**Background**

A specialist maker of welding cells sells through dealers to small fabrication shops. It needs a floor-mounted six-axis arc welding robot arm. The dealers' fitters install and service it on the customer's floor with hand tools. An existing controller cabinet supplies the servo drives at 200 V three-phase, 1.5 kVA.

**Goals**

- Carry 6 kg at the tool flange, with load moments up to 12, 10 and 6 N m about the roll, bend and twist axes.
- Reach 1,422 mm from the swivel axis to the wrist centre, repeating within ±0.1 mm.
- Travel at least: swivel ±150°, shoulder 110° forward and 80° back from upright, elbow 220° in all, roll ±160°, bend ±120°, twist ±320°.
- Turn at 180°/s or more on the first three axes and 360°/s on the wrist axes.
- Carry a wire feeder of up to 4 kg near the elbow, and bring it control wires, gas and air from the base.
- Hold every axis when power fails, and keep its position through a battery change.
- Let a fitter replace any motor without unbolting the arm from the floor.

**Constraints**

- 1,500 a year, at a factory cost below €9,000 without controller and feeder.
- At most 160 kg with feeder and torch mount.
- Shoulder axis no higher than 500 mm, to suit existing welding tables.
- Floor: four M16 bolts on a 292 mm square. Tool flange: ISO 9409-1-40-4-M6.
- Welding current is 350 A for 60% of the time. None may return through the arm.
- Two-shift work among spatter and grinding dust.
- The maker is a machine builder. Its usual milling table is too short for the arm's longest link, and its boring head can't span the largest bearing seats.

## Design

**What the stretched arm asks**

The reach splits into a 150 mm shoulder offset, a 614 mm lower arm, and a forearm 640 mm long set 155 mm above the elbow: 150 + 614 + √(155² + 640²) = 1,422.5 mm.

The worst static case is the arm held out level. The payload's 10 N m puts its centre 0.17 m beyond the bend axis. I estimate 17 kg of lower arm at 0.31 m from the shoulder, 20 kg of elbow and feeder at 0.7 m, 10 kg of forearm and wrist at 1.1 m, and 6 kg at 1.44 m. That is about 380 N m at the shoulder, and about 115 N m at the elbow by the same sum.

A parallel link would let the elbow motor sit down at the shoulder. But that motor and its reducer weigh 6.6 kg, which costs 6.6 × 9.81 × 0.614 = 40 N m. The shoulder can afford that, and the link's rods and bearings would cost money and travel. So the elbow motor rides on its own axis and the lower arm is a single beam on one side. It can swing past the turret.

Mass decides the material. From turret to wrist, the moving links are cast in aluminium A356; iron would make each about 2.7 times as heavy. The base loads no motor, so it is iron, which is cheap and puts its weight near the floor.

**Round the swivel axis**

±150° of swivel with cables outside would need a large loose loop, so I want the centre hollow. A motor directly under the reducer would block it. It is also 146 mm long, and the base has 70 mm below its deck, so the shoulder would rise from 450 to about 526 mm, over the limit. The motor therefore stands upright on the turret and drives a 102-tooth gear through a 28-tooth pinion into a hollow 32.5 to 1 cycloidal reducer: 118 to 1 in all. The 22 mm cable trunk rises through a fixed tube of 44 mm bore. Below, it lies in a slack loop on a greased plate, with 1,000 mm between its clips to share the twist.

The motor gives 5.4 × 118 = 640 N m before losses, and the reducer is rated at 490. Stretched, the arm has roughly 50 kg m² about this axis, so 490 N m brings it to 180°/s in about 0.3 s.

The end stop is a 25 mm steel pin hung from the turret, which meets a lug in the base. At the drive's peak, which the controller limits to 900 N m, it sees 900 / 0.15 = 6 kN, at a lever of 59 mm: 231 MPa, inside the yield of S355. In a worse crash the pin should fold before the iron lug breaks: it gives way at 16 to 29 kN, and the lug bears 47. It unbolts from above, so a fitter can renew it.

**Shoulder and elbow**

The shoulder takes the same 1.1 kW motor, in line with a 121 to 1 reducer: 5.4 × 121 = 653 N m before losses, and I rate the joint at 550. Nine M12 screws on a 100 mm circle hold the arm by friction: 9 × 50 kN × 0.05 m × 0.15 = 3,400 N m against a peak of 1,450. The elbow repeats this one size down, with 1.9 × 126 = 239 N m before losses, rated 200. Its nine M8 hold about 1,040 N m against 600. A dowel at each joint only clocks the arm. It sits in a radial slot of the output, so nothing is pressed through the reducer's bearings.

The turret carries all this on one wall, a 20 mm web in a rim 48 mm deep. Cast lugs faced with rubber stop both axes.

**A slim wrist with its motors behind it**

Motors at the wrist itself would make it bulky near the seam. Motors behind the elbow would need three concentric shafts, and those would fill the hollow I want for cables. I put the bend and twist motors crosswise in the forearm, each with a belt under a side cover. Only their cables pass through the roll joint, in an 18 mm tube.

- Roll: a 150 W motor, a 27/46 gear pair and a hollow 50 to 1 strain wave unit. About 0.2 N m goes to drag, so (0.48 − 0.2) × 85 = 24 N m remains. I rate it at 19.
- Bend: 0.32 × 1.5 × 50 = 24 N m before losses. The reducer is rated at 16.
- Twist: belt, mitre gears and a 50 to 1 unit. The motor could give 16 N m before losses, so the reducer sets the limit at 7.

Bending the wrist also turns the flange slightly about its own axis, and the controller must correct that.

Dust and spatter mean that each grease room is shut. Static faces have O-rings. Lip seals run on steel tracks, which must be hardened and ground; the model doesn't call for that yet.

**Keeping weld current out**

A torch bolted straight to the flange could send current home through the wrist bearings. The torch mount therefore has a neck of phenolic laminate, and the feeder stands on a 3 mm laminate plate with bushed screws. The 70 mm² welding cable runs to the feeder without a joint, held by a cleat behind the elbow. Control wires, gas and air come with the arm's own harness, in its conduit, to the elbow.

**Making 1,500 a year**

Base, turret, lower arm, forearm and shoulder hood are large or deeply cored, so they are sand cast, with draft for the pattern and stock on machined faces. The elbow housing, its cover, the wrist body and the forearm covers are small enough for permanent dies. The lower arm, 791 mm long, needs a longer milling table, and the maker has still to say where it can use one. The widest reducer seats are circled with an end mill and each one is gauged.

The cost aim rules out press tools, so brackets and plates are laser cut and folded. It also makes me repeat things: two equal main motors, two equal wrist motors, and one forearm cover for both sides. Motors, reducers, bearings, seals, belts and mitre gears are bought.

**Order of work**

The turret gets its reducer first and is then bolted to the base from below, on a stand. Motors, shoulder reducer and lower arm follow. The elbow and forearm are built on the bench as units. Seven plug pairs behind the elbow cover part the arm's harness from those beyond it, so the wrist's cables can be changed alone. Gauge keyways, and a pin hole at the bend axis, set the zeros.

**Against the brief**

- Payload and moments: met on rated torque. Roll 19 against 12, bend 16 against 10, twist 7 against 6 N m, with the wrist's own weight adding about 1 N m at the bend. Shoulder and elbow hold about 380 of 550 and 115 of 200 N m, by estimate.
- Reach: met, 1,422 mm.
- Repeatability: to be tested.
- Travel: met. Swivel ±170°, shoulder 155° and 90°, elbow 245°, roll ±180°, bend ±135°, twist ±360°. On a floor the shoulder's full range can't be used: past about 120° forward the elbow can touch down, and the controller must keep out of there.
- Speed: met. Rated 200 to 220°/s on the first three axes and 410 to 610°/s on the wrist. The rating closest to its motor's limit is the roll's, where 6,000 rpm / 85.2 gives 423°/s.
- Feeder and its lines: met; the chosen feeder weighs 3.2 kg, and the sums allow for 4.
- Holding without power: met, with a brake in every motor. The smallest, at the twist, holds 0.35 × 50 = 17.5 N m against 6. The tightest, at the bend, holds 0.35 × 75 = 26 against 11.
- Battery change: met. The position is kept if it is done with the controller on, while the drivers' 5 V feeds the encoders. But the battery sits behind the plate that carries both controller sockets, and the left one, as the fitter faces the plate, brings 200 V. So the manual has him switch the controller off and pull the left plug, then switch it on again with the stop button pressed. In between, only the old battery keeps the position, so it must be changed before it is flat. The right plug now feeds the encoders, and nothing behind the plate carries more than 24 V. The left plug goes back once the plate is on and the controller off.
- Motor replacement: met, but the swivel motor lifts out only after the shoulder motor, with the arm resting on a stop. The roll motor comes out forward with its housing, once the forearm and the flange behind it are off. The swivel reducer does need the arm off the floor. The elbow motor takes its brake with it, and then nothing holds up the forearm and feeder. So the manual must first have the lower arm set upright and the forearm lowered, in a sling if the motor is dead, onto the elbow's stop, where its own weight keeps it.
- Mass: 136 kg with feeder and mount, estimated; to be weighed.
- Shoulder height: met, 450 mm.
- Floor and flange: met, both to the given patterns.
- Supply: 200 V met. The motors' ratings add up to 3.15 kW, though they don't all work hard at once; whether a full welding cycle stays within 1.5 kVA is to be tested.
- Weld current: the return path is insulated by laminate, the feeder's bushes and 2 mm of air round the washer of the torch mount's screw. Spatter could bridge that gap through the nose's open end, so it needs an insulating plug, which isn't in the model yet. The cable carries 350 × √0.6 = 271 A continuous equivalent, 3.9 A/mm², and its temperature is to be tested.
- Spatter, dust and two shifts: to be tested, above all the life of the twisting trunk.
- Cost: not costed; quotes for drives and castings must be set against the €9,000 before release. Repeated motors, the shared cover and laser-cut sheet serve it.

Two weak spots remain. I estimate ±36 MPa in the turret's wall at peak swivel torque against a fatigue limit near 55, which needs a fatigue test. And the torch mount is solid: collisions are sensed only through motor current. Crash tests must show that this spares the torch and wrist, or the mount needs a breakaway joint.

A crack in that wall would drop the arm, so it may see at most 55 / 1.5 = 37 MPa. The drive could give 1,225 N m, but that means ±49 MPa, and 55 / 49 = 1.12 is too thin a margin for a casting. So the controller limits the swivel to 900 N m at the turret, speeding up and braking: 49 × 900 / 1,225 = 36 MPa. The stretched arm can still reach 180°/s in 50 × 3.14 / 900 = 0.17 s. A stop on the brake, 9 × 118 = 1,062 N m, gives about 42 MPa, but comes only when power fails or the stop button is pressed. These sums take the swivel's torque alone. The shoulder's load on the same wall, the casting's notches and those stops have to be worked in before release, and the wall thickened if less than the 1.5 is left.

design.py (build123d, millimetres) builds the pieces and their assembly, and ends with product, the parts list, where each made piece names the folder of its shop programs. Its other words: bodies: what moves as one, the first standing still; joins: how the copies of a body hold; joints: a tree, each at 0 in the pose drawn; couples: gears, screws, belts and cables; order: each copy with the way it comes from, and how far; show: about six seconds of the product at work; stands: false if it is held, hung or bolted down; mounted: what a wall, door or bench holds; yearly: how many are made in a year; spec: the ratings, loads, sizes and flows of such a product; drives: what moves each axis; tools: tool points with their payload; unit: two parts of one bought reducer or screw; harnesses: wires and cables with their ends, holds and runs, cut to length; tolerances: datums, sizes and fits that matter, by piece. Part 1 of 5:

FILE: design.py
"""Six-axis arc welding arm, 6 kg payload, 1422 mm reach."""

import math
from functools import cache
from typing import NamedTuple

from build123d import *


X, Y, Z = Vector(1, 0, 0), Vector(0, 1, 0), Vector(0, 0, 1)
CUT = Mode.SUBTRACT
DRAFT, DIE_DRAFT, BLEND, STOCK, LEAD_IN = 1.5, 3, 4, 3, 0.5  # of housings; of covers; cast corners; on machined faces; chamfer of seats
EDGE_BREAK, CAST_EDGE = 0.4, 2  # where a hand meets them: the chamfer of cut edges, the radius of cast ones
SPOT_FACE_D, SPOT_FACE_DEPTH = 11, 2  # the seat of an M5 head in a cast skin
PLAY, LARGE_PLAY, TIGHT = 0.02, 0.1, 0.01  # off a pilot; off the roll housing; the interference of a bearing's one tight ring, k5 to m5 and M6
SEAL_CONE, RING_CONE = 20, 30  # degrees: the lead-in of a shaft for its lip seal, and of a bore for an O-ring
PITCH = {3: 0.5, 4: 0.7, 5: 0.8, 6: 1, 8: 1.25, 10: 1.5, 12: 1.75}
CLEARANCE = {3: 3.4, 4: 4.5, 5: 5.5, 6: 6.6, 8: 9, 10: 11, 12: 13.5}  # ISO 273 medium
COUNTERBORE = {3: 6.5, 4: 7.5, 5: 9.5, 6: 11, 8: 17, 12: 25}  # M8 and M12 with a washer
WASHER = {8: (8.4, 16, 1.6), 12: (13, 24, 2.5)}  # ISO 7089, 300 HV
CAP_HEAD = {3: (5.5, 2.5), 4: (7, 3), 5: (8.5, 4), 6: (10, 5), 8: (13, 6), 10: (16, 8), 12: (18, 10)}  # ISO 4762 head and key


# ---------------------------------------------------------------- kinds of feature


def on(origin, way, x=None):
    """The plane through origin that looks along way."""
    way = Vector(way).normalized()
    x = Vector(x) if x is not None else Y * way.X if abs(way.X) > 0.9 else X - way * way.X
    return Plane(Vector(origin), x.normalized(), way)


def polar(r, angle):
    return r * math.cos(math.radians(angle)), r * math.sin(math.radians(angle))


def circle_of(d, angles, first=0):
    """Spots on a circle: a number of them evenly spaced, or at the angles listed."""
    return [polar(d / 2, first + a) for a in ([360 * k / angles for k in range(angles)] if isinstance(angles, int) else angles)]


def grid(xs, ys):
    return [(x, y) for x in xs for y in ys]


def level(z, way=Z):
    return on((0, 0, z), way)


def rod(d, z0, z1, plane=Plane.XY):
    return Solid.make_cylinder(d / 2, z1 - z0, plane.offset(z0))


def block(x0, x1, y0, y1, z0, z1, r=0):
    box = Solid.make_box(x1 - x0, y1 - y0, z1 - z0, Plane((x0, y0, z0)))
    return box.fillet(r, box.edges()) if r else box


def outline(corners):
    """A face from corners (x, y) or (x, y, radius)."""
    face = Face(Wire.make_polygon([c[:2] for c in corners]))
    face = face if face.normal_at().Z > 0 else Face(Wire.make_polygon([c[:2] for c in corners[::-1]]))
    for x, y, *r in corners:
        if r and r[0]:
            face = face.fillet_2d(r[0], [face.vertices().sort_by_distance((x, y, 0))[0]])
    return face


def oblong(x0, x1, y0, y1, r):
    return [(x0, y0, r), (x1, y0, r), (x1, y1, r), (x0, y1, r)]


def disc(d, x=0, y=0):
    return Face(Wire.make_circle(d / 2, Plane((x, y, 0))))


def stadium(x0, x1, r):
    with BuildSketch(mode=Mode.PRIVATE) as sketch:
        with Locations(((x0 + x1) / 2, 0)):
            SlotCenterToCenter(x1 - x0, 2 * r)
    return sketch.face()


def prism(shape, plane, length):
    face = shape if isinstance(shape, Face) else outline(shape)
    return Solid.extrude(plane * face, plane.z_dir * length)


def hexagon(flats, z0, z1):
    return prism(circle_of(flats / math.cos(math.pi / 6), 6), level(z0), z1 - z0)


def drafted(shape, plane, length, edge=0, draft=DRAFT):
    """A prism that narrows away from its plane (widens, with a negative draft), to either side, with a radius round its far end."""
    face = shape if isinstance(shape, Face) else outline(shape)
    solid = Solid.extrude(face, Z * length)
    solid = solid.draft([f for f in solid.faces() if abs(f.normal_at().Z) < 0.5], Plane.XY, draft if length > 0 else -draft)
    if edge:
        solid = solid.fillet(edge, solid.faces().sort_by(Axis.Z)[-1 if length > 0 else 0].edges())
    return plane * solid


def side(y):
    """The plane at y on which outlines are given as (x, z); it looks along -y."""
    return on((0, y, 0), -Y)


def slab(shape, y0, parting, y1, edge0=0, edge1=0):
    """A side outline drafted both ways from the parting."""
    return drafted(shape, side(parting), parting - y0, edge0) + drafted(shape, side(parting), parting - y1, edge1)


def spun(corners, plane=Plane.XY):
    """Corners (radius, height) revolved about the plane's normal."""
    return plane * Solid.revolve(Plane.XZ * outline(corners), 360, Axis.Z)


class Facing(NamedTuple):
    """An open face, milled down by top."""
    plane: Plane
    w: float
    h: float
    top: float = STOCK + 1

    def solids(self):
        return [self.plane * block(-self.w / 2, self.w / 2, -self.h / 2, self.h / 2, 0, self.top)]


class Pocket(NamedTuple):
    """A milled pocket whose floor is the plane; cored is the width that the casting leaves open."""
    plane: Plane
    w: float
    h: float
    r: float
    top: float
    cored: float = 0

    def solids(self):
        round_ends = self.h == 2 * self.r
        shape = stadium(self.r - self.w / 2, self.w / 2 - self.r, self.r) if round_ends else oblong(-self.w / 2, self.w / 2, -self.h / 2, self.h / 2, self.r)
        return [prism(shape, self.plane, self.top)]


class Bore(NamedTuple):
    """A round pocket whose floor is the plane; a fit is H7 and has a lead-in, which is cone long where an O-ring passes."""
    plane: Plane
    d: float
    top: float
    cored: float = 0
    fit: bool = False
    cone: float = 0

    def lead_in(self):
        """Its length and its angle."""
        return (self.cone, RING_CONE) if self.cone else (LEAD_IN, 45)

    def solids(self):
        r, (length, angle) = self.d / 2, self.lead_in()
        mouth = [(r, self.top - length), (r + length * math.tan(math.radians(angle)), self.top)] if self.fit else [(r, self.top)]
        return [spun([(0, 0), (r, 0), *mouth, (0, self.top)], self.plane)]


class Groove(NamedTuple):
    """A ring groove in a face, from d outward; as it stands, for an O-ring with a 1.5 cord."""
    plane: Plane
    d: float
    width: float = 2.1
    depth: float = 1.2

    def solids(self):
        return [spun(oblong(self.d / 2, self.d / 2 + self.width, -self.depth, 0, 0), self.plane)]


class Rim(NamedTuple):
    """A seat as wide as the cutter, along a path of corners."""
    plane: Plane
    path: list
    width: float
    top: float

    def solids(self):
        return [prism(Face(Wire.make_polygon(self.path, close=False).offset_2d(self.width / 2)), self.plane, self.top)]


class EdgeBreak(NamedTuple):
    """A chamfer round a milled face of this outline, or round a hollow in it."""
    plane: Plane
    shape: Face
    hollow: bool = False

    def beside(self, gap):
        """The outline, so far out in the air."""
        return self.shape.outer_wire().offset_2d(-gap if self.hollow else gap)

    def solids(self):
        foot, height = self.plane.offset(-2 * EDGE_BREAK), 3 * EDGE_BREAK
        cone = drafted(Face(self.beside(EDGE_BREAK)), foot, height, draft=-45 if self.hollow else 45)
        return [cone if self.hollow else prism(Face(self.beside(2 * EDGE_BREAK)), foot, height) - cone]


class BackFace(NamedTuple):
    """The far side of a flange, cut from d outward."""
    plane: Plane
    d: float
    outside: float
    width: float

    def solids(self):
        return [rod(self.outside, -self.width, 0, self.plane) - rod(self.d, -self.width, 0, self.plane)]


class Flute(NamedTuple):
    """A blind flute, so deep in a bore's wall, whose floor is the plane; its T-slot cutter goes in along the plane's x."""
    plane: Plane
    d: float
    depth: float
    top: float

    def solids(self):
        return [rod(self.d, 0, self.top, self.plane)]


class Tenon(NamedTuple):
    """A square with round corners, milled on a bar of diameter d; the plane is its shoulder."""
    plane: Plane
    d: float
    flats: float
    r: float
    top: float

    def solids(self):
        half = self.flats / 2
        return [rod(self.d + 1, 0, self.top, self.plane) - prism(oblong(-half, half, -half, half, self.r), self.plane, self.top)]


class Holes(NamedTuple):
    """Holes that go in from the plane. kind: drill, flat or ream. thread: diameter, pitch, depth. above: metal over the plane."""
    plane: Plane
    spots: list
    d: float
    depth: float
    kind: str = "drill"
    thread: tuple = ()
    above: float = 0

    def solids(self):
        r = self.d / 2
        point = 0 if self.kind == "flat" else r * math.tan(math.radians(20))
        mouth = [(r, -self.thread[2]), (self.thread[0] / 2, -self.thread[2]), (self.thread[0] / 2, self.above)] if self.thread else [(r, self.above)]
        hole = spun([(0, -self.depth - point), (r, -self.depth), *mouth, (0, self.above)])
        return [hole.moved(self.plane.location * Pos(*spot)) for spot in self.spots]


def tapped(plane, spots, m, depth, pitch=0, above=0):
    pitch = pitch or PITCH[m]
    return Holes(plane, spots, round(m - pitch, 2), depth + 2 * pitch, thread=(m, pitch, depth), above=above)


def grease_port(plane, depth, nipple=True):
    """A port and its passage: M6 on a spot face for a DIN 71412 nipple, or M8 x 1 for a DIN 906 plug."""
    port = tapped(plane, [(0, 0)], 6, 9) if nipple else tapped(plane, [(0, 0)], 8, 11, 1, above=2)
    return [Holes(plane.offset(STOCK), [(0, 0)], 14, STOCK, "flat")] * nipple + [port._replace(depth=depth)]


def wrist_port(plane, depth):
    """An M6 grease port on a small spot face, and its passage."""
    return [Holes(plane.offset(2), [(0, 0)], 10, 2, "flat"), tapped(plane, [(0, 0)], 6, 9)._replace(depth=depth)]


def zero_notch(face, r0, r1, angle=0):
    """A radial keyway in a joint's face. At the axis's zero, a gauge key slides into those of both links"""
    floor = Plane(face.location * Rot(0, 0, angle) * Pos((r0 + r1) / 2, 0, -ZERO_DEPTH))
    return Pocket(floor, r1 - r0 + ZERO_KEY, ZERO_KEY, ZERO_KEY / 2, ZERO_DEPTH + 1)


class Screws(NamedTuple):
    """A group of ISO 4762 screws on a link. The plane is the tapped face and looks toward the heads, which lie grip above it."""
    link: str
    plane: Plane
    spots: list
    m: int
    length: int
    grip: float

    def taps(self, plane=None, through=0):
        return tapped(plane or self.plane, self.spots, self.m, (through or self.length - self.grip) + 2 * PITCH[self.m])

    def holes(self, plane=None):
        return Holes((plane or self.plane).offset(self.grip), self.spots, CLEARANCE[self.m], self.grip + 0.5)

    def sinks(self, depth, plane=None):
        return Holes((plane or self.plane).offset(self.grip + depth), self.spots, COUNTERBORE[self.m], depth, "flat")


class Turned(NamedTuple):
    """A stepped round piece along z from start: (diameter, up to) outside and inside. cones: by its z, the diameter to which an edge tapers for a lip seal.
    radii: by its (diameter, z), the radius of a corner. grooves: (diameter of the seat, diameter of the floor, from z, width)."""
    start: float
    outer: list
    inner: list = ()
    cones: dict = {}
    radii: dict = {}
    grooves: list = ()

    def edge(self, d, z, chamfer, way):
        """The corners from the face at z onto the diameter d, which lies that way from it."""
        if (d, z) in self.radii:
            return [(d / 2, z, self.radii[d, z])]
        if chamfer > 0 and z in self.cones:
            return [(self.cones[z] / 2, z), (d / 2, z + way * (d - self.cones[z]) / 2 / math.tan(math.radians(SEAL_CONE)))]
        return [(d / 2 - chamfer, z)] * bool(chamfer) + [(d / 2, z + way * abs(chamfer))]

    def contour(self, inside=False):
        """Corners (radius, z) from start to end, with every edge that stands out chamfered."""
        steps, sign = (self.inner or [(0, self.outer[-1][1])], -1) if inside else (self.outer, 1)
        walls = [(self.outer[k][0] - (self.inner[k][0] if self.inner else 0)) / 2 for k in (0, -1)]
        corners, z = [], self.start
        for k, (d, to) in enumerate(steps):
            drops = (sign * (d - steps[k - 1][0]) / 2 if k else walls[0], sign * (d - steps[k + 1][0]) / 2 if k + 1 < len(steps) else walls[1])
            a, b = (round(min(LEAD_IN, drop / 4, (to - z) / 4), 1) if drop > 0.5 and d else 0 for drop in drops)
            corners += self.edge(d, z, sign * a, 1) + self.edge(d, to, sign * b, -1)[::-1]
            z = to
        return corners

    def section(self):
        half = outline(self.contour() + self.contour(inside=True)[::-1])
        for seat, floor, z, width in self.grooves:
            half -= outline(oblong(seat / 2, floor / 2, z, z + width, 0))
        return Plane.XZ * half.face()


def o_ring_size(pilot, cord):
    return round(pilot - 1.6 * cord, 1), cord


def ring_seat(pilot, cord, z):
    """The turned groove for an O-ring that lies round a pilot at z."""
    width = round(1.4 * cord, 1)
    return pilot, o_ring_size(pilot, cord)[0], z - width / 2, width


def cutters(features):
    return [solid for feature in features for solid in feature.solids()]


class Motor(NamedTuple):
    """A servo motor: flange face on z = 0, shaft along +z."""
    name: str
    grams: int
    square: float
    length: float
    flange: float
    pilot: float
    pilot_h: float
    spots: tuple
    m: int
    shaft: float
    shoulder: float
    tip: float
    key: float
    centre_m: int = 0
    leads: bool = False

    def socket_pad(self):
        return on((self.square / 2 + SOCKET_PAD_H, 0, -0.52 * self.length), X)

    def sockets(self):
        """The mouths of the power and the encoder socket, or of the outlets of its own leads."""
        if self.centre_m:
            return [on((self.square / 2 + 10, y, -0.52 * self.length), X) for y in (-12, 12)]
        return [on((self.square / 2 + 5, -2, z), Y, Z) for z in (-45, -64)]


class Reducer(NamedTuple):
    """A closed reducer: its flange seats on z = 0, its output looks along +z."""
    name: str
    grams: tuple
    od: float
    flange: float
    spots: tuple
    m: int
    pilot: float
    back: float
    nose: float
    front: float
    out_d: float
    out_z: float
    out_spots: tuple
    out_m: int
    bore: float
    out_bore: float


class Gear(NamedTuple):
    module: float
    teeth: int
    z0: float
    z1: float
    backlash: float = 0.06

    @property
    def tip(self):
        return self.module * (self.teeth + 2)


class Clip(NamedTuple):
    """A P-clip on a link: the plane is the tapped face, its x points from the screw to the loop."""
    link: str
    plane: Plane
    d: float
    post: float = 0

    def seat(self):
        return self.plane.offset(self.post)

    def loop(self):
        return self.seat().location * Pos(self.d / 2 + CLIP_REACH, 0, self.d / 2 + CLIP_BAND) * Rot(-90, 0, 0)

    def cuts(self, spot=STOCK):
        return [Holes(self.plane.offset(spot), [(0, 0)], 10, spot, "flat")] * bool(spot) + [tapped(self.plane, [(0, 0)], 5, 12)]


# ---------------------------------------------------------------- axes and pose

SHOULDER_X, SHOULDER_Z, ARM, ELBOW_RISE, FOREARM, WRIST = 150, 450, 614, 155, 640, 95
POSE = {"swivel": -17, "shoulder": -32, "elbow": 44, "roll": 18, "bend": 28, "twist": 0}
# The elbow's range counts from the lower arm; with the shoulder's it gives 250 up and 240 down from the horizon.
RANGE = {"swivel": (-170, 170), "shoulder": (-90, 155), "elbow": (-160, 85), "roll": (-180, 180), "bend": (-135, 135), "twist": (-360, 360)}

BASE = Location()
TURRET = Rot(0, 0, POSE["swivel"])
LOWER = TURRET * Pos(SHOULDER_X, 0, SHOULDER_Z) * Rot(0, POSE["shoulder"], 0)
ELBOW = LOWER * Pos(0, 0, ARM) * Rot(0, POSE["elbow"], 0)
FORE = ELBOW * Pos(0, 0, ELBOW_RISE) * Rot(POSE["roll"], 0, 0)
HAND = FORE * Pos(FOREARM, 0, 0) * Rot(0, POSE["bend"], 0)
LINKS = {"base": BASE, "turret": TURRET, "lower arm": LOWER, "elbow housing": ELBOW, "forearm": FORE, "wrist": HAND, "flange": HAND,
         "swivel input": TURRET, "swivel rotor": TURRET, "shoulder rotor": TURRET, "elbow rotor": ELBOW, "roll input": ELBOW, "twist input": HAND}

# ---------------------------------------------------------------- bought drives

SERVO = "AC servo motor {}, 200 V, with 24 V brake {} N m and absolute encoder"
LARGE_MOTOR = Motor(SERVO.format("1.1 kW, 5.4 N m, 4500 rpm", 9), 6800, 130, 146, 12, 110, 6, tuple(circle_of(145, 4, 45)), 8, 19, 12, 55, 6, 6)
MIDDLE_MOTOR = Motor(SERVO.format("600 W, 1.9 N m, 5000 rpm", 2.5) + ", plugs on leads", 2800, 80, 115, 8, 70, 5, tuple(circle_of(90, 4, 45)), 6, 14, 6, 35, 5, 5, leads=True)
SMALL_MOTOR = Motor(SERVO.format("100 W, 0.32 N m, 6000 rpm", 0.35), 700, 40, 98, 5, 30, 2.5, tuple(circle_of(46, 2, 45)), 4, 8, 3, 25, 2)
ROLL_SERVO = SMALL_MOTOR._replace(name=SERVO.format("150 W, 0.48 N m, 6000 rpm", 0.48), grams=820, length=110)  # 0.2 N m of it turns the hollow reducer and its seals
THREE_GROUPS = [group + each for group in (30, 150, 270) for each in (-32, 0, 32)]
SWIVEL = Reducer("cycloidal reducer, hollow, size 50, 32.5 to 1, 490 N m, with angular contact main bearings", (7200, 5600, 900),
                 222, 20, tuple(circle_of(204, 8, 22.5)), 10, 182, 20, 182, 44, 152, 48, tuple(circle_of(120, 12, 15)), 10, 60.6, 52)
SHOULDER = Reducer("cycloidal reducer, size 60, 121 to 1, 600 N m, with angular contact main bearings", (4900, 3800, 280),
                   183, 18, tuple(circle_of(168, 16, 11.25)), 8, 150, 20, 150, 46, 130, 50, tuple(circle_of(100, THREE_GROUPS)), 12, 32.6, 18.6)
ELBOW_GEAR = Reducer("cycloidal reducer, size 25, 126 to 1, 245 N m, with angular contact main bearings", (2100, 1600, 140),
                     133, 14, tuple(circle_of(123, 16, 11.25)), 5, 110, 14, 110, 44, 94, 48, tuple(circle_of(70, THREE_GROUPS)), 8, 26.6, 15.6)
ROLL = Reducer("strain wave reducer, hollow unit 25, 50 to 1, 39 N m, with crossed roller bearing", (1430, 420, 200),
               115, 9, tuple(circle_of(102, 12, 15)), 4, 90, 27.5, 90, 18, 76, 21, tuple(circle_of(57, 12)), 4, 35.6, 35.6)
TWIST = Reducer("strain wave reducer, unit 14, 50 to 1, 7 N m, with crossed roller bearing", (330, 150, 40),
                73, 6, tuple(circle_of(65, 8, 22.5)), 4, 56, 14, 52, 20, 44, 23, tuple(circle_of(35, [74, 106, 164, 196, 254, 286])), 4, 34.6, 11)
BEND_SET = "strain wave reducer, cup component set 17, 50 to 1, 16 N m, boss for six M5, keyed input"
SPLINE_D, SPLINE_W, SPLINE_SPOTS, CUP_DEPTH, CUP_BOSS, CUP_BORE, CUP_SPOTS = 60, 6.5, circle_of(54, 12, 15), 21.4, 3.6, 10, circle_of(19, 6)
RATIO = {"swivel": 32.5, "shoulder": 121, "elbow": 126, "roll": 50, "bend": 50, "twist": 50}
CRANK_BORE, CRANK_SPOTS = 14, circle_of(80, 2, 90)
CASE_CORD, CASE_RING_Z, MOTOR_CORD, MOTOR_RING_Z = 2.5, -7, 1.5, 2.6  # every O-ring is squeezed by a fifth
CASE_CONE, MOTOR_CONE = 2, 1.2
CARRIER_RING, LARGE_FACE_RING, SMALL_FACE_RING, TWIST_FACE_RING, ROLL_MOTOR_RING, SPLINE_RING, FINE_CORD, TUBE_D = 98, 70, 45, 16, 33, 46, 1, 50
TUBE_SEAL, ROLL_SEAL, BEND_SEAL, BEND_SHAFT_SEAL, CROSS_SHAFT_SEAL = (TUBE_D, 72, 8), (22, 28, 4), (50, 58, 4), (10, 16, 3), (10, 14, 3)
SHAFT_SNAP, BORE_SNAP, SNAP_T, SNAP_SLOT = (7.6, 10.2), (13.2, 16.6), 1, 1.1  # flat wire rings without lugs, as they lie in their grooves
SHAFT_D, FLAT_AT = 8, 3.5  # the wrist's shafts and their set screw flats
KEY_W, KEY_L, KEY_FLOOR, KEY_ROOF = 2, 8, 2.8, 5  # DIN 6885: the key, and its keyways from the axis
SHAFT_BEARING_SEAT = 16 - TIGHT
LARGE_DOWEL, SMALL_DOWEL, DOWEL_OUT, DOWEL_TIGHT = (8, 20), (6, 16), 7, 0.02  # ISO 8734, pressed into holes of an undersize dowel reamer
ZERO_KEY, ZERO_DEPTH, ZERO_PIN, ZERO_PIN_SPOT = 6, 3, 4, [(-30.5, 0)]  # the bend axis is zeroed by a pin, the others by a key
CLIP_BAND, CLIP_REACH, GLAND_M, USER_M = 2.5, 8, 36, 16
TRUNK_D, CONDUIT_D, BRANCH_D, WRIST_LEAD_D, WELD_CABLE_D, CELL_D = 22, 31, 19, 10, 16, 15
SOCKET_PAD, SOCKET_PAD_H = oblong(-26, 26, -13.5, 13.5, 3), 2

# ---------------------------------------------------------------- base

FOOT, FOOT_H, FOOT_R, FLOOR_HOLES, FLOOR_HOLE_D = 342, 20, 24, 292, 18
FOOT_STEP, FOOT_STEP_Y, FOOT_STEP_H = oblong(140, 167, -19, 19, 5), 81, 12
DRUM_D, DRUM_TOP_D, DRUM_H, DRUM_WALL = 364, 357, 133, 9
DECK_UNDER, DECK_TOP, CARRIER_Z, DECK_SEAT = 70, 82, 88, 72
BOX_BACK, BOX_LOW, BOX_HIGH = -258, (108, 115), (94, 188)  # half width and height of the box's two steps
BOX_PLAN = oblong(BOX_BACK - 8, -100, -BOX_LOW[0], BOX_LOW[0], 16)
BOX_FRONT, BOX_WINDOW = -196, oblong(-72, 72, 22, 166, 8)
REAR = on((BOX_BACK, 0, 0), -X)
PLATE_T, THIN_T, REAR_T = 3, 2, 6
SOCKET_SPOTS, SOCKET_CUTOUT, SOCKET_HOLES = [(-44, 72), (18, 72)], (35, 65), grid((-16, 16), (-41.5, 41.5))  # size 10 B housings, 57 over their levers
BASE_GREASE_SPOT, BASE_AIR_SPOTS, BASE_USER_SPOT = (60, 36), [(60, 58), (60, 80)], (60, 106)
BOARD_W, BOARD_H, BOARD_T, BOARD_POST, BOARD_HOLES = 64, 36, 1.6, 8, grid((-27.5, 27.5), (-13.5, 13.5))
BOARD_SEAT = on((BOX_BACK, -34, 143), X)
BOARD = BOARD_SEAT.offset(BOARD_POST)
EARTH = on((-112, -8, DECK_SEAT), -Z)
# The swivel's grease comes by a hose from the connector plate into the sump under the reducer, rises through it and leaves from the turret's gear chamber
SUMP_D, SUMP_Z, GREASE_UNION_H, GREASE_ELBOW_H, GREASE_ELBOW_REACH = 94, CARRIER_Z - 2, 8, 13, 21
SUMP_PORT = on((*polar(44, 210), DECK_SEAT), -Z, (*polar(1, 210), 0))
GLIDE_D, GLIDE_Z, GLIDE_SCREW_R, RIB_ANGLES = 340, 8, 162, (45, 135, 225, 315)  # the greased plate on which the trunk's loop slides; it shuts the base
STOP_LUG, STOP_LUG_TOP, STOP_LUG_ROOT, STOP_LUG_PAD = oblong(-11, 11, -174, -99, 6), 104, 5, oblong(-36, 36, -180, -80, 14)
SWIVEL_TUBE = Turned(DECK_SEAT - 4, [(72, DECK_SEAT), (TUBE_D - PLAY, 216)], [(44, 216)], {216: 46.4})  # lead-in to DIN 3760
TUBE_BUSH = Turned(60, [(74, SWIVEL_TUBE.start), (43.8, 84)], [(40, 84)], radii={(40, 60): 6})  # a bell mouth for the trunk

# ---------------------------------------------------------------- turret

DISC_D, DISC_Z, DISC_RIM = 380, 136, 148
PLINTH_Z, PLINTH_Y = 222, (-104, 112)
PLINTH = [(-143, 140), (157, 140), (157, 194, 6), (203, 194, 10), (203, PLINTH_Z, 10), (-143, PLINTH_Z, 10)]
WALL_Y, WEB_Y, HOOD_Y, HOOD_END, HOOD_WALL = -100, -80, -52, 112, 5
HOUSING = [(-140, 200, 6), (184, 200, 6), (208, 312, 40), (258, 385, 60), (258, 552, 55), (112, 566, 50), (-90, 414, 60), (-134, 312, 60)]
HOOD_CREST = [(-10, 484, 20), (60, 440, 20), (158, 480, 20), (158, 573, 14), (106, 575, 50)]
HOOD_SPOTS = [(219, 540), (243, 513), (226, 362), (180, 250), (-122, 296), (-78, 404), (12, 474)]
HOOD_SEAT = [(-175, 250), (-128, 250), (-123, 310), (-82, 407), (113, 558), (205, 553), (256, 512), (256, 392), (204, 316), (183, 250), (230, 250)]
# The wall's front rim carries the swivel's torque: it widens toward the plinth, and the run-out for the cutter of the hood's seat rounds its root
WALL_POCKET = [(-112, 226, 10), (110, 226, 20), (160, 322, 20), (170, 400, 10), (60, 480, 10), (-64, 392, 30), (-108, 300, 30)]
RUN_OUT, RUN_OUT_X = oblong(HOOD_Y - 2.5, HOOD_Y + 14, PLINTH_Z - 2, PLINTH_Z + 18, 8), (-145, 215)  # (y, z)
VENT_BOX, VENT_Y, VENT_W, VENT_H, VENT_CENTRE = oblong(-124, -16, 140, 274, 8), -148, 80, 108, (-79, 214)
VENT = on((VENT_CENTRE[0], VENT_Y, VENT_CENTRE[1]), -Y)
VENT_SLOT, VENT_SLOTS = (26, 5), grid((-16, 16), range(-35, 36, 10))
VENT_RIB = oblong(-60, -40, 262, 286, 4)
EXIT = Plane(Pos(24, -155, 246) * Rot(0, 0, 15) * Rot(68, 0, 0))
EXIT_BOX, EXIT_BOX_Y, EXIT_T = [(-28, 140, 6), (67, 140, 6), (67, 286, 10), (-3, 321, 10), (-28, 279, 10)], -182, PLATE_T + THIN_T
EXIT_PLATE, EXIT_STEP = [(-20, 70, 6), (-41, 30, 20), (-49, -32, 8), (29, -74, 6), (41, 36, 12)], 7
SHIPPING_LUG, SHIPPING_LUG_Y, SHIPPING_HOLES = oblong(56, 122, 140.5, 208, 7), -143, [(86, 184), (110, 184)]
SHIPPING_STEP, WALL_RIB, WALL_RIB_Y = oblong(98, 132, 160, 198, 5), oblong(135, 149, 140, 252, 5), -110
# The swivel's stop pin is bolted to the turret from above, on its far side, and reaches down to the base's lug. It stays elastic at the drive's peak torque
# (6 kN, 231 MPa). An overrun at full speed, 385 J, folds it by 22 degrees at 16 to 29 kN, where the lug bears 47; it is then renewed
STOP_SEAT, STOP_PAD = on((0, 150, 166), Z), oblong(-38, 38, 139, 171, 4)
STOP_BORE_H, STOP_RELIEF = 24, (52, 7)  # the relief leaves it room to fold
STOP_SHANK, STOP_PILOT, STOP_PILOT_H, STOP_FLANGE, STOP_FLANGE_H, STOP_SLEEVE, STOP_SLEEVE_Z = 25, 40, 8, 70, 14, (20, 28, 18), -79
STOP_PIN = Turned(STOP_SLEEVE_Z - 2, [(22, STOP_SLEEVE_Z + STOP_SLEEVE[2]), (STOP_SHANK, -STOP_PILOT_H), (STOP_PILOT - PLAY, 0), (STOP_FLANGE, STOP_FLANGE_H)],
                  radii={(STOP_SHANK, -STOP_PILOT_H): 3}, grooves=[(22, STOP_SLEEVE[0] + 0.5, STOP_SLEEVE_Z, STOP_SLEEVE[2])])  # the sleeve is stretched into its groove
SWIVEL_GEAR, SWIVEL_PINION, PINION_ANGLE = Gear(1.5, 102, 166, 180), Gear(1.5, 28, 165, 181), 18
PINION_AT = polar(SWIVEL_GEAR.module * (SWIVEL_GEAR.teeth + SWIVEL_PINION.teeth) / 2, PINION_ANGLE)
GEAR_AXIS = on((0, 0, 0), Z, (*PINION_AT, 0))
PINION_AXIS = on((*PINION_AT, 0), Z, (*polar(1, PINION_ANGLE + 180 / SWIVEL_PINION.teeth), 0))
SWIVEL_SEAT = on((0, 0, DISC_Z), -Z, GEAR_AXIS.x_dir)
SWIVEL_MOTOR = on((*PINION_AT, 224), -Z, -X)  # lifts out once the arm rests on a stop and the shoulder motor is off
SLEEVE_BEARING_Z, TUBE_SEAL_Z, CHAMBER_Z = 190, 203, 188
SWIVEL_GEAR_BLANK = Turned(SWIVEL_GEAR.z0, [(SWIVEL_GEAR.tip, SWIVEL_GEAR.z1)], [(64, SWIVEL_GEAR.z1)])
SWIVEL_PINION_BLANK = Turned(SWIVEL_PINION.z0, [(SWIVEL_PINION.tip, SWIVEL_PINION.z1), (34, 212)], [(LARGE_MOTOR.shaft, 212)])
KEYWAY_TO = 12.3  # DIN 6885 for a 6 x 6 key
PINION_WASHER = (6.4, 25, 4)  # it spans the pinion's bore and holds it against the shaft's shoulder
PINION_OVERHANG = SWIVEL_MOTOR.origin.Z - LARGE_MOTOR.tip - SWIVEL_PINION.z0
SHOULDER_AXIS = on((SHOULDER_X, 0, SHOULDER_Z), -Y)
SHOULDER_SEAT = SHOULDER_AXIS.offset(104)
SHOULDER_MOTOR = on((SHOULDER_X, -45, SHOULDER_Z), -Y, -X)

# ---------------------------------------------------------------- lower arm

HUB_D, HUB_Y, TOP_HUB_D, TOP_HUB_Y, ARM_PARTING, GATE_PAD = 206, (-175, -108), 148, (-126, -71), -117, 104
DISH_D, DISH_Y = 122, -120  # in the upper hub's face
ARM_WAIST = [(-64, 60), (64, 60), (50, 580), (-50, 580)]
ARM_FLANK = [(HUB_Y[1], -120), (HUB_Y[1], 300, 200), (TOP_HUB_Y[1], 520, 150), (TOP_HUB_Y[1], 700), (TOP_HUB_Y[0], 700), (TOP_HUB_Y[0], 552, 100),
             (-143, 482, 20), (-185, 450, 12), (-215, 78, 14), (HUB_Y[0], 10, 40), (HUB_Y[0], -120)]  # (y, z)
GUARD = on((0, -200, 264), (0, -372, 30))
CHANNEL_W, CHANNEL_DEPTH = 58, 39
ARM_SLOPE = Vector(0, *ARM_FLANK[5][:2]) - Vector(0, *ARM_FLANK[6][:2])
SPARE_SEAT = on(Vector(0, *ARM_FLANK[6][:2]) + ARM_SLOPE * 0.4, -Y).offset(-SPOT_FACE_DEPTH)  # two screws on spot faces blank the threads for a cable clamp
ARM_BOSS, HUB_RIB, ARM_PAD = oblong(44, 65, 321, 347, 8), oblong(94, 105, 6, 16, 3), oblong(0, 22, 499, 517, 3)
GUARD_PLATE = [(-54, -172, 5), (-30, -172, 4), (0, -160, 60), (30, -172, 4), (54, -172, 5), (45, 176, 5), (-45, 176, 5)]
ARM_ROOM, ARM_ROOM_W = [(-116, 125), (-116, 300), (-80, 515), (-80, 548), (-118, 548), (-129, 500), (-163, 125)], 84
ARM_LEAN = Vector(0, TOP_HUB_Y[1] - HUB_Y[1], ARM_FLANK[2][1] - ARM_FLANK[1][1]).normalized()
WINDOW_SEATS = [on((0, HUB_Y[1], 205), Y), on(Vector(0, *ARM_FLANK[1][:2]) + ARM_LEAN * (105 / ARM_LEAN.Z), ARM_LEAN.cross(X))]
ARM_WINDOWS = [oblong(-22, 22, seat.origin.Z - 40, seat.origin.Z + 40, 20) for seat in WINDOW_SEATS]
WINDOW_COVER, WINDOW_SPOTS = (60, 112, 14), grid([0], (-49, 49))
SHOULDER_DOWEL, ELBOW_DOWEL, NECK_DOWEL = (0, 50), (0, 35), (0, 48)
PAD_T, PAD_W, PAD_H, PAD_GAP = 12, 32, 20, 1.5  # a stop's rubber, and the gap before it at the end of the range
LUG_W, LUG_H, SHOULDER_LUG, ELBOW_LUG, ANGLE_L, ANGLE_SPOTS = 36, 28, 32, 20, 20, grid([-11], (-9, 9))  # the cast lug behind it, and the steel angle between them


def stop_seat(hub, turn, edge, along):
    """The foot of a lug's face; its x looks at the arm's front (edge 1) or back, so far along from the hub, when the arm has turned so far."""
    (wide, low), (narrow, high) = ARM_WAIST[1:3]
    half = wide + (narrow - wide) * (along % ARM - low) / (high - low)
    return Plane(hub.location * Rot(0, 0, turn) * Pos(edge * (half + PAD_GAP + PAD_T + PLATE_T), along) * Rot(0, 0, 90 + 90 * edge))


SHOULDER_STOPS = [stop_seat(SHOULDER_SEAT, -end, edge, along) for end, edge, along in zip(RANGE["shoulder"], (-1, 1), (185, 150))]
ELBOW_STOPS = [stop_seat(side(-68), end, edge, -88) for end, edge in zip(RANGE["elbow"], (-1, 1))]

# ---------------------------------------------------------------- elbow

ELBOW_HALF, BARREL_D, BARREL_END = 66, 146, 146
ELBOW_SIDE = [(-100, 62, 17), (92, 62, 20), (134, 78, 20), (134, 243, 18), (30, 221, 40), (-100, 163, 24)]
ELBOW_LOBE, LOBE_Y = [(-70, -76, 73), (76, -76, 73), (76, 100, 8), (-92, 100, 8)], -25
ELBOW_ROOM = [(-91, 72, 10), (90, 72, 20), (126, 86, 10), (126, 224, 10), (33, 205, 30), (-91, 150, 16)]
ELBOW_LID = [(-90, 68, 12), (78, 68, 12), (78, 182, 24), (22, 182, 30), (-90, 132, 24)]
ELBOW_MOUTH = [(-76, 82, 8), (64, 82, 8), (64, 168, 12), (25, 168, 16), (-76, 123, 12)]
LOBE_ROOMS = [[(-82, 86, 4), (-75, 20, 5), (-36, 70, 20), (-36, 86, 4)], [(36, 86, 4), (36, 70, 20), (70, 30, 5), (70, 86, 4)]]
LID_Y, LID_H, LID_WALL = 74, 12, 4
LID_SEAT = on((0, LID_Y, 0), Y)
LID_SPOTS = [(-60, 75), (20, 75), (71, 90), (71, 155), (10, 169), (-83, 112)]
LID_RIM_WALL, LID_RIM_R, LID_BOSS_D = 7.5, 2, 9  # the cover's rim is cored from inside to an even wall, with a boss at each screw
ELBOW_SEAT, ELBOW_MOTOR = side(-50), on((0, -12, 0), -Y, Z)
# The motor's leads come up through a slot to the cover. Once the motor is bolted on, the rubber collar is pushed down over them, through the slot, onto its pad
LEAD_PAD, LEAD_SLOT, COLLAR_GRIP, COLLAR_WALL, COLLAR_H = Plane(ELBOW_MOTOR.location * MIDDLE_MOTOR.socket_pad().location), (44, 19, 5), 0.5, 2.5, 34
COLLAR = (LEAD_SLOT[0] + 2 * COLLAR_GRIP, LEAD_SLOT[1] + 2 * COLLAR_GRIP, LEAD_SLOT[2] + COLLAR_GRIP)
ENTRY = on((88, -75, 110), -Y)
BARREL_RIB, LUG_WEB = oblong(106, 143, 140, 149, 3), oblong(70, 86, 59.5, 80, 2)
ELBOW_EARTH = on((6, -46, 116), Y)
ELBOW_REAR, ELBOW_USER_SPOT, ELBOW_AIR_SPOTS = on((-98, 0, 0), -X), (2, 88), [(-22, 88), (-44, 88)]
ROLL_AXIS, ROLL_SEAT_X, ROLL_BACK, ROLL_HOLLOW = on((0, 0, ELBOW_RISE), X), 160, 103, 29
ROLL_GEAR, ROLL_PINION = Gear(1, 46, 116.5, 126.5), Gear(1, 27, 116, 127)
ROLL_CENTRES = ROLL_GEAR.module * (ROLL_GEAR.teeth + ROLL_PINION.teeth) / 2
ROLL_PINION_AXIS = on((0, ROLL_CENTRES, ELBOW_RISE), X)
ROLL_MOTOR = on((ROLL_BACK, ROLL_CENTRES, ELBOW_RISE), X, -Z)
# The back wall is thick enough for blind threads, and the O-ring in the bore's mouth lies inside the reducer's screws
ROLL_RING_X, ROLL_PORT_X, ROLL_GEAR_RING_X = 157.9, 153, 129.5
ROLL_HOUSING = Turned(ROLL_BACK, [(120 - LARGE_PLAY, BARREL_END), (BARREL_D, ROLL_SEAT_X)],
                      [(23, 111), (43, ROLL_GEAR.z0 - 1), (ROLL.pilot, ROLL_RING_X), (ROLL.pilot + 1.6 * MOTOR_CORD, ROLL_SEAT_X)])
ROLL_WINDOW = (18, ROLL_HOUSING.inner[1][1] - ROLL_HOUSING.inner[0][1])  # it opens the motor's bore to the recess for the gear's screws
FLUTE_D, FLUTE_DEPTH, FLUTE_X = 16, 3.5, (128, ROLL_PORT_X + 2.5)  # grease ways past the reducer, which end behind that ring
ROLL_PORTS = [on((*polar(BARREL_D / 2 - 1, angle), ROLL_PORT_X), (*polar(1, angle), 0), Z) for angle in (216, 36)]  # grease in and out
ROLL_TUBE = Turned(ROLL_BACK - 3, [(27, ROLL_BACK), (23.05, 111), (ROLL_SEAL[0], 190)], [(18, 190)], {190: 20.4})
ROLL_GEAR_BLANK = Turned(ROLL_GEAR.z0, [(ROLL_GEAR.tip, ROLL_GEAR.z1), (ROLL_HOLLOW - PLAY, 132.5)], [(ROLL_SEAL[1], ROLL_GEAR.z0 + ROLL_SEAL[2]), (24, 132.5)],
                         grooves=[ring_seat(ROLL_HOLLOW, FINE_CORD, ROLL_GEAR_RING_X)])
ROLL_PINION_BLANK, ROLL_SET_SCREW_Z = Turned(108, [(16, ROLL_PINION.z0), (ROLL_PINION.tip, ROLL_PINION.z1)], [(SHAFT_D, ROLL_PINION.z1)]), 112
ROOF_RIDGE = Pos(30, 0, 218)
ROOF, REAR_ROOF = Plane(ROOF_RIDGE * Rot(0, -12, 0)), Plane(ROOF_RIDGE * Rot(0, -24, 0))
TRAY_W, TRAY_FLANGE, BRACKET_X, TRAY_X, BEND_R = 144, 24, (4, 258), (-158, -4), 3
UPRIGHT_X, UPRIGHT_FOOT, UPRIGHT_H, UPRIGHT_W = 258, 36, 44, 130
TAIL_W, TAIL_LAP, TAIL_L, TAIL_BEND = 48, 34, 76, 22
CLEAT, CLEAT_H, CLEAT_AT, CLEAT_SPOTS = (30, 42, 6), 16, 54, grid([0], (-14, 14))
TAIL = Plane(REAR_ROOF.location * Pos(TRAY_X[0] - 4, -38, PLATE_T))
TAIL_SLOPE = Rot(0, -TAIL_BEND, 0) * Pos(-CLEAT_AT, 0, PLATE_T)
CLEAT_SEAT = Plane(TAIL.location * TAIL_SLOPE)
ROD_D, ROD_AT, ROD_RUN, ROD_BEND, ROD_BEND_R = 8, (115, -5), (192, 280), 9, 30
FEEDER_X, FEEDER_FOOT, FEEDER_BASE, INSULATOR_T = 150, 4, oblong(-64, 66, -60, 60, 6), 3
FEEDER_BUSH = Turned(0.3, [(7.8, FEEDER_FOOT), (12, FEEDER_FOOT + 2)], [(5.3, FEEDER_FOOT + 2)])
GAS_Y, TORCH_Y, OUTLET_Z, GAS_M, GAS_THREAD, GAS_UNION_L = -34, -6, 26, 8, 6, 30
UPRIGHT_HOLES = {GAS_Y: 18, TORCH_Y: 24}

# ---------------------------------------------------------------- forearm

FORE_AXIS, NECK_X, NECK_FLANGE, NECK_D, NECK_PILOT = on((0, 0, 0), X), 194, 12, 138, 72
ROLL_FLANGE = Turned(162, [(NECK_D, NECK_X), (NECK_PILOT - PLAY, NECK_X + 3)], [(118, 178.5), (ROLL.out_d, ROLL_SEAT_X + ROLL.out_z), (38, NECK_X + 3)])
NECK = [(56, 211), (55, 226, 60), (43, 292, 120), (44, 345)]  # (radius, x)
COVER_X, FORE_R, SEAM_Y, LEDGE_Y, CHEEK_Y, BAY_R = 344, 46, 64, 51, 42.5, 37.2
FORK_GAP = [(520, 58), (578, 0, 10), (520, -58), (720, -58), (720, 58)]
FORK_BOSS = on((569, 0, 7), Y)
FORE_ROOM = [(312, -38, 34), (524, -38, 8), (556, 0, 8), (524, 38, 8), (312, 38, 34)]
COVER_H, COVER_WALL, COVER_EDGE, COVER_SCREW_R, NOTCH_W, NOTCH_Z = 18, 3, 7, 41.5, 9, 5
COVER_ROOM_R, NOTCH_STOCK, NOTCH_DRAFT, NOTCH_EDGE = FORE_R - COVER_WALL, 1, 2, 0.8  # the rim is cored out between the screws, whose notches are cast
COVER_HALF = (FOREARM - COVER_X) / 2
COVER_SPOTS = grid([COVER_HALF * k / 2 for k in range(-2, 3)], (-COVER_SCREW_R, COVER_SCREW_R)) + grid((-COVER_HALF - COVER_SCREW_R, COVER_HALF + COVER_SCREW_R), [0])
COVER_NOTCHES = [on((x, y, NOTCH_Z), Z, (0, y, 0) if y else (x, 0, 0)) for x, y in COVER_SPOTS]  # the seats of the heads; x looks outward
NEAR_COVER, FAR_COVER = (on((COVER_X + COVER_HALF, way * SEAM_Y, 0), Y * way) for way in (-1, 1))
BELT_PITCH, BELT_W, SMALL_PULLEY, LARGE_PULLEY, PULLEY_Y, PULLEY_W = 3, 6, 20, 30, 68.6, 9.4
BEND_CENTRES, TWIST_CENTRES = 157.4, 232.5  # for belts of 390 and 525
BEND_PLATE, TWIST_PLATE = on((FOREARM - BEND_CENTRES, LEDGE_Y, 0), Y, -Z), on((FOREARM - TWIST_CENTRES, -LEDGE_Y, 0), -Y, Z)
MOTOR_PLATE, MOTOR_PLATE_T, MOTOR_PLATE_SPOTS, BELT_TAKE_UP = (56, 76), 5, grid((-20, 20), (-31, 31)), 3

# ---------------------------------------------------------------- wrist

WRIST_D, WRIST_HALF, NOSE_D, NOSE_X, GENERATOR_END = 90, 41, 84, 62, 63.5
BEND_AXIS, CROSS_AXIS, TWIST_AXIS = on((0, 0, 0), Y), on((0, 0, 0), -Y), on((0, 0, 0), X)
FAR_CHEEK, NEAR_CHEEK = on((FOREARM, 0, 0), Y), on((FOREARM, 0, 0), -Y)
SPIGOT_Y, SPLINE_Y, BEND_BEARING_Y, FORK_BEARING_Y = 49, 51, 34, 43.5
RETAINER, FORK_SHIM, MITRE_SHIM = (48, 71), (47, 51.8, 0.5), (8.1, 10.4, 1)  # shims are chosen at assembly, for preload and for backlash
WRIST_NECK, WRIST_NECK_HALF = oblong(0, 59, -41.5, 41.5, 5), 24
NOSE_RIB, NOSE_RIBS, DRUM_HOLE = oblong(30, 60, -2.5, 2.5, 2), {11: 40.5, 22: 35}, on((8, -17, WRIST_D / 2 + 1), Z)  # the ribs: how far each stands out, by its z
# Lip seals and O-rings shut the grease in. For the twist reducer and the mitre gears it goes in at the nose and out on top of the drum;
# for the bend reducer in at its cap, through the teeth, and out below the drum, beside the large seal
WRIST_PORTS = [on((44.5, 0, 40.5), Z), on((0, 22.5, -44), -Z), on((0, -14, 44), Z)]
BEND_INLET_SPOT, BEND_GUTTER = (20, 0), (43, 6, 7)  # the gutter round the cup: bore, width, depth
CUP_Y = SPLINE_Y - CUP_DEPTH
HUB_BEARING_Y = CUP_Y + CUP_BOSS + 2
SPLINE_END, SPLINE_RECESS, SPLINE_RECESS_H, SPIGOT_TIP = SPLINE_Y + SPLINE_W, SPLINE_RING + 2 * FINE_CORD, 0.8 * FINE_CORD, 27
BEND_SPIGOT = Turned(SPIGOT_TIP, [(BEND_SEAL[0] - TIGHT, WRIST_HALF), (53, 42), (60 - PLAY, SPIGOT_Y), (73.6, 53)],
                     [(45, SPLINE_Y - SPLINE_RECESS_H), (SPLINE_RECESS, SPLINE_Y), (SPLINE_D, 53)], {SPIGOT_TIP: 48})
BEND_HUB = Turned(CUP_Y - 3, [(CUP_BORE - PLAY, CUP_Y + CUP_BOSS), (27.6, HUB_BEARING_Y + 4)], [(6, HUB_BEARING_Y - 1), (9, HUB_BEARING_Y + 4)])  # its bearing floats
# The wave generator's thrust, 64 N either way, goes through the collar or a snap ring into the cap's bearing, and from there into the cap's lip or snap ring
GENERATOR_Y, CAP_BEARING_Y, CAP_END = (46.1, 57.2), (62.3, 67.3), 68.1
BEND_CAP = Turned(56.3, [(64, CAP_END)], [(SPLINE_D, SPLINE_END), (SPLINE_RECESS, SPLINE_END + SPLINE_RECESS_H), (SHAFT_BEARING_SEAT, CAP_BEARING_Y[1]), (13, CAP_END)],
                  grooves=[(SHAFT_BEARING_SEAT, BORE_SNAP[1], CAP_BEARING_Y[0] - SNAP_SLOT, SNAP_SLOT)])
BEND_SHAFT = Turned(HUB_BEARING_Y, [(4 + TIGHT / 2, HUB_BEARING_Y + 4), (5.2, 40), (SHAFT_D, GENERATOR_Y[1]), (BEND_SHAFT_SEAL[0], CAP_BEARING_Y[0]), (SHAFT_D, 78)],
                    cones={GENERATOR_Y[1]: 9}, grooves=[(SHAFT_D, SHAFT_SNAP[0], y, SNAP_SLOT) for y in (GENERATOR_Y[0] - SNAP_SLOT, CAP_BEARING_Y[1])])

BEND_SHAFT_SEAL_Y, CROSS_SHAFT_SEAL_Y, TRUNNION_RING_Y = CAP_BEARING_Y[0] - SNAP_T - BEND_SHAFT_SEAL[2], 59.5, 36
CARTRIDGE_D, MITRE_BACK, MITRE_SET_SCREW_Z, MITRE = 24, 21, 15.5, Gear(1, 20, 0, 4.5, 0.12)
TRUNNION = Turned(MITRE_BACK, [(CARTRIDGE_D - PLAY, WRIST_HALF), (43, FORK_BEARING_Y), (40 + TIGHT, 52), (22, 68)],
                  [(SHAFT_BEARING_SEAT, 26), (13, CROSS_SHAFT_SEAL_Y), (CROSS_SHAFT_SEAL[1], 63), (SHAFT_BEARING_SEAT, 68)], grooves=[ring_seat(CARTRIDGE_D, MOTOR_CORD, TRUNNION_RING_Y)])
TWIST_SLEEVE = Turned(MITRE_BACK, [(CARTRIDGE_D - PLAY, 41), (42, 44)], [(SHAFT_BEARING_SEAT, 26), (14, 39), (SHAFT_BEARING_SEAT, 44)])
CROSS_SHAFT = Turned(8, [(SHAFT_D, 26.2), (CROSS_SHAFT_SEAL[0], 62.8), (SHAFT_D, 78)], cones={26.2: 9})
TWIST_SHAFT = Turned(8, [(SHAFT_D, 44), (10, NOSE_X - TWIST.back), (SHAFT_D, GENERATOR_END - 0.5)])
SHAFT_FLATS = {"bend": [(46.5, 51), (70, 77)], "cross": [(12, 19), (70, 77)], "twist": [(12, 19), (48.5, 66)]}
SHAFT_KEYS = {"bend": [52, 73.3], "cross": [14.5, 72.5], "twist": [14.5]}
NOSE_RING = Turned(NOSE_X + 0.5, [(NOSE_D, 88)], [(74, NOSE_X + TWIST.flange), (TWIST.nose + 0.4, 88)])
TOOL_FLANGE = Turned(83, [(50, WRIST)], [(TWIST.out_d, NOSE_X + TWIST.out_z), (12, 89), (25, WRIST)])  # ISO 9409-1-40-4-M6
TOOL_CIRCLE, TOOL_PIN, PIN_SLOT = 40, 6, 6.05
# A solid torch mount: the controller finds collisions from the motors' currents, and the torch and its cable aren't fitted
HOLDER_END, HOLDER_NOSE_X, HOLDER_NECK_D = 158, 176, 26
HOLDER_BODY = Turned(WRIST - 4, [(25 - 2 * PLAY, WRIST), (64, 104), (60, 152), (52, HOLDER_END)])
HOLDER_R = HOLDER_BODY.outer[2][0] / 2
HOLDER_WINDOW, HOLDER_PLUG, HOLDER_SEAM = (on((*polar(HOLDER_R, angle), z), (*polar(1, angle), 0), Z) for angle, z in ((162, 106), (162, 138), (90, 128)))
# The laminate neck and ring insulate the nose from the arm. A square tenon at each end of the neck clocks the torch and carries the twist, 28 MPa at 18 N m.
# The screw, tightened to 12 kN, only holds the tenons' ends on their floors: 47 MPa under its washer
TENON, TENON_PLAY, TENON_R, SOCKET_R, TENON_ENDS, SHOULDER_GAP = 20, 0.06, 3, 2.7, (150, 182), 0.2
HOLDER_NECK = Turned(TENON_ENDS[0], [(HOLDER_NECK_D, TENON_ENDS[1]), (11.9, 190.5)], [(8.5, 190.5)])
HOLDER_WASHER, NOSE_WASHER = Turned(191, [(23.8, 194)], [(8.5, 194)]), (8.4, 20, 2)
HOLDER_NOSE = Turned(HOLDER_NOSE_X, [(37, 196), (28, 204)], [(12, HOLDER_WASHER.start), (24, 204)])
TORCH_SEAT, TORCH_SPOTS = on((0, -15.5, 186), -Y), grid((-6.5, 6.5), [0.5])  # a flat and two M5 for the torch's clamp

# ---------------------------------------------------------------- screws and clips


def stop_screws(link, seats):
    top = side(seats[0].origin.Y - LUG_H)
    return Screws(link, top, [tuple(top.to_local_coords(seat.from_local_coords(spot)))[:2] for seat in seats for spot in ANGLE_SPOTS], 5, 14, PLATE_T)


CENTRE = [(0, 0)]
SCREWS = {
    "Carrier screw": Screws("base", level(CARRIER_Z, -Z), SWIVEL.out_spots, 10, 30, CARRIER_Z - DECK_SEAT),
    "Tube screw": Screws("base", level(DECK_SEAT, -Z), circle_of(62, 3), 4, 12, 4),
    "Bush screw with thread lock": Screws("base", level(DECK_SEAT, -Z), circle_of(62, 3, 60), 4, 16, 7.5),
    "Glide plate screw with thread lock": Screws("base", level(GLIDE_Z, -Z), circle_of(2 * GLIDE_SCREW_R, RIB_ANGLES), 5, 12, THIN_T),
    "Connector plate screw": Screws("base", REAR, grid((-79, 79), (18, 95, 172)), 5, 14, REAR_T),
    "Box screw with thread lock": Screws("base", level(BOX_HIGH[1]), grid([BOX_BACK + 9], (-66, 66)), 4, 6, 0),  # they blank the threads for a cable bracket
    "Socket screw": Screws("base", REAR.offset(REAR_T), [(x + u, y + v) for x, y in SOCKET_SPOTS for u, v in SOCKET_HOLES], 4, 10, 4),
    "Earth screw": Screws("base", EARTH, CENTRE, 5, 10, 1),
    "Board screw": Screws("base", BOARD, BOARD_HOLES, 3, 6, BOARD_T),
    "Swivel case screw": Screws("turret", SWIVEL_SEAT, SWIVEL.spots, 10, 40, SWIVEL.flange),
    "Swivel gear screw with thread lock": Screws("swivel input", GEAR_AXIS.offset(SWIVEL_GEAR.z0), circle_of(80, 6), 6, 20, 14),
    "Swivel pinion screw with thread lock": Screws("swivel rotor", SWIVEL_MOTOR.offset(LARGE_MOTOR.tip), CENTRE, 6, 20, PINION_OVERHANG + PINION_WASHER[2]),
    "Swivel motor screw": Screws("turret", on(SWIVEL_MOTOR.origin, Z), LARGE_MOTOR.spots, 8, 25, LARGE_MOTOR.flange),
    "Swivel stop screw": Screws("turret", STOP_SEAT, circle_of(56, 4, 45), 8, 30, STOP_FLANGE_H),
    "Shoulder case screw": Screws("turret", SHOULDER_SEAT, SHOULDER.spots, 8, 35, SHOULDER.flange),
    "Shoulder input screw with thread lock": Screws("shoulder rotor", SHOULDER_MOTOR.offset(LARGE_MOTOR.tip), CENTRE, 6, 60, 46),
    "Shoulder motor screw": Screws("turret", on(SHOULDER_MOTOR.origin, Y), LARGE_MOTOR.spots, 8, 25, LARGE_MOTOR.flange),
    "Shoulder stop screw": stop_screws("turret", SHOULDER_STOPS),
    "Hood screw": Screws("turret", side(HOOD_Y), HOOD_SPOTS, 6, 55, 44),
    "Vent screw with thread lock": Screws("turret", VENT, grid((-35, 35), (-48, 48)), 4, 10, THIN_T),
    "Exit plate screw": Screws("turret", EXIT, [(2, 37), (25, 19), (10, -44), (-33, -16)], 4, 12, EXIT_T),
    "Shoulder output screw": Screws("lower arm", side(-154), SHOULDER.out_spots, 12, 30, 13),  # class 12.9, 50 kN each
    "Elbow output screw": Screws("lower arm", on((0, -98, ARM), -Y), ELBOW_GEAR.out_spots, 8, 35, 21),  # class 12.9, 22 kN each
    "Blanking screw with thread lock": Screws("lower arm", SPARE_SEAT, grid((-31, 31), [0]), 5, 8, 0),
    "Guard screw with thread lock": Screws("lower arm", GUARD, grid((-42, 42), [-132]) + grid((-38, 38), [166]), 4, 10, THIN_T),
    "Lower window screw with thread lock": Screws("lower arm", WINDOW_SEATS[0], WINDOW_SPOTS, 3, 8, THIN_T),
    "Upper window screw with thread lock": Screws("lower arm", WINDOW_SEATS[1], WINDOW_SPOTS, 3, 8, THIN_T),
    "Elbow case screw": Screws("elbow housing", ELBOW_SEAT, ELBOW_GEAR.spots, 5, 25, ELBOW_GEAR.flange),
    "Elbow input screw with thread lock": Screws("elbow rotor", ELBOW_MOTOR.offset(MIDDLE_MOTOR.tip), CENTRE, 5, 55, 43),
    "Elbow motor screw": Screws("elbow housing", on(ELBOW_MOTOR.origin, Y), MIDDLE_MOTOR.spots, 6, 20, MIDDLE_MOTOR.flange),
    "Elbow stop screw": stop_screws("elbow housing", ELBOW_STOPS),
    "Elbow earth screw": Screws("elbow housing", ELBOW_EARTH, CENTRE, 5, 10, 1),
    "Elbow cover screw": Screws("elbow housing", LID_SEAT, [(x, -z) for x, z in LID_SPOTS], 4, 16, 7.5),
    "Roll housing screw": Screws("elbow housing", ROLL_AXIS.offset(BARREL_END), circle_of(133, 8, 22.5), 5, 20, 8.5),
    "Roll case screw": Screws("elbow housing", ROLL_AXIS.offset(ROLL_SEAT_X), ROLL.spots, 4, 20, ROLL.flange),
    "Roll gear screw with thread lock": Screws("roll input", on((ROLL_GEAR.z1, 0, ELBOW_RISE), -X), circle_of(35.5, 6), 3, 14, 10),
    "Roll motor screw": Screws("elbow housing", on(ROLL_MOTOR.origin, -X), SMALL_MOTOR.spots, 4, 12, SMALL_MOTOR.flange),
    "Bracket screw with thread lock": Screws("elbow housing", ROOF, grid((22, 70), (-35, 35)), 6, 12, PLATE_T),
    "Tray screw with thread lock": Screws("elbow housing", REAR_ROOF, grid((-105, -25), (-35, 35)), 6, 12, PLATE_T),
    "Upright screw": Screws("elbow housing", ROOF.offset(PLATE_T), grid([UPRIGHT_X - 26], (-54, 54)), 5, 14, PLATE_T),
    "Feeder screw": Screws("elbow housing", ROOF.offset(PLATE_T), grid((FEEDER_X + 10, FEEDER_X + 58), (-54, 54)), 5, 20, INSULATOR_T + FEEDER_FOOT + 2),
    "Cleat screw": Screws("elbow housing", CLEAT_SEAT, CLEAT_SPOTS, 5, 45, 2 * CLEAT_H),
    "Roll output screw": Screws("forearm", FORE_AXIS.offset(ROLL_SEAT_X + ROLL.out_z), ROLL.out_spots, 4, 16, 10),
    "Neck screw": Screws("forearm", FORE_AXIS.offset(NECK_X), circle_of(125, 8, 22.5), 5, 20, NECK_FLANGE),
    "Near cover screw": Screws("forearm", NEAR_COVER, COVER_SPOTS, 4, 12, NOTCH_Z),
    "Far cover screw": Screws("forearm", FAR_COVER, COVER_SPOTS, 4, 12, NOTCH_Z),
    "Bend plate screw with thread lock": Screws("forearm", BEND_PLATE, MOTOR_PLATE_SPOTS, 4, 12, MOTOR_PLATE_T),
    "Twist plate screw with thread lock": Screws("forearm", TWIST_PLATE, MOTOR_PLATE_SPOTS, 4, 12, MOTOR_PLATE_T),
    "Bend motor screw": Screws("forearm", on(BEND_PLATE.origin, -Y), SMALL_MOTOR.spots, 4, 10, SMALL_MOTOR.flange),
    "Twist motor screw": Screws("forearm", on(TWIST_PLATE.origin, Y), SMALL_MOTOR.spots, 4, 10, SMALL_MOTOR.flange),
    "Spigot screw": Screws("forearm", FAR_CHEEK.offset(SPIGOT_Y), circle_of(67, 8, 22.5), 3, 10, 4),
    "Spline screw": Screws("forearm", FAR_CHEEK.offset(SPLINE_Y), SPLINE_SPOTS, 3, 14, 9.5),
    "Retainer screw": Screws("forearm", NEAR_CHEEK.offset(LEDGE_Y), circle_of(61, 4, 45), 3, 10, PLATE_T),
    "Cup screw with thread lock": Screws("wrist", BEND_AXIS.offset(CUP_Y), CUP_SPOTS, 5, 20, CUP_BOSS + 6),  # class 12.9, 9 kN each
    "Trunnion screw": Screws("wrist", CROSS_AXIS.offset(WRIST_HALF), circle_of(31, 6, 30), 3, 16, 11),
    "Sleeve screw": Screws("wrist", TWIST_AXIS.offset(41), circle_of(34, 4, 45), 3, 10, 3),
    "Generator screw with thread lock": Screws("twist input", TWIST_AXIS.offset(GENERATOR_END - 0.5), CENTRE, 4, 8, 2.5),
    "Nose screw": Screws("wrist", TWIST_AXIS.offset(NOSE_X), TWIST.spots, 4, 25, 17),
    "Tool flange screw": Screws("flange", TWIST_AXIS.offset(NOSE_X + TWIST.out_z), TWIST.out_spots, 4, 12, 5.5),
    "Holder screw": Screws("flange", TWIST_AXIS.offset(WRIST), circle_of(TOOL_CIRCLE, 4, 45), 6, 55, 47),
    "Holder nose screw with thread lock": Screws("flange", TWIST_AXIS.offset(TENON_ENDS[0]), CENTRE, 8, 60, 46),
}
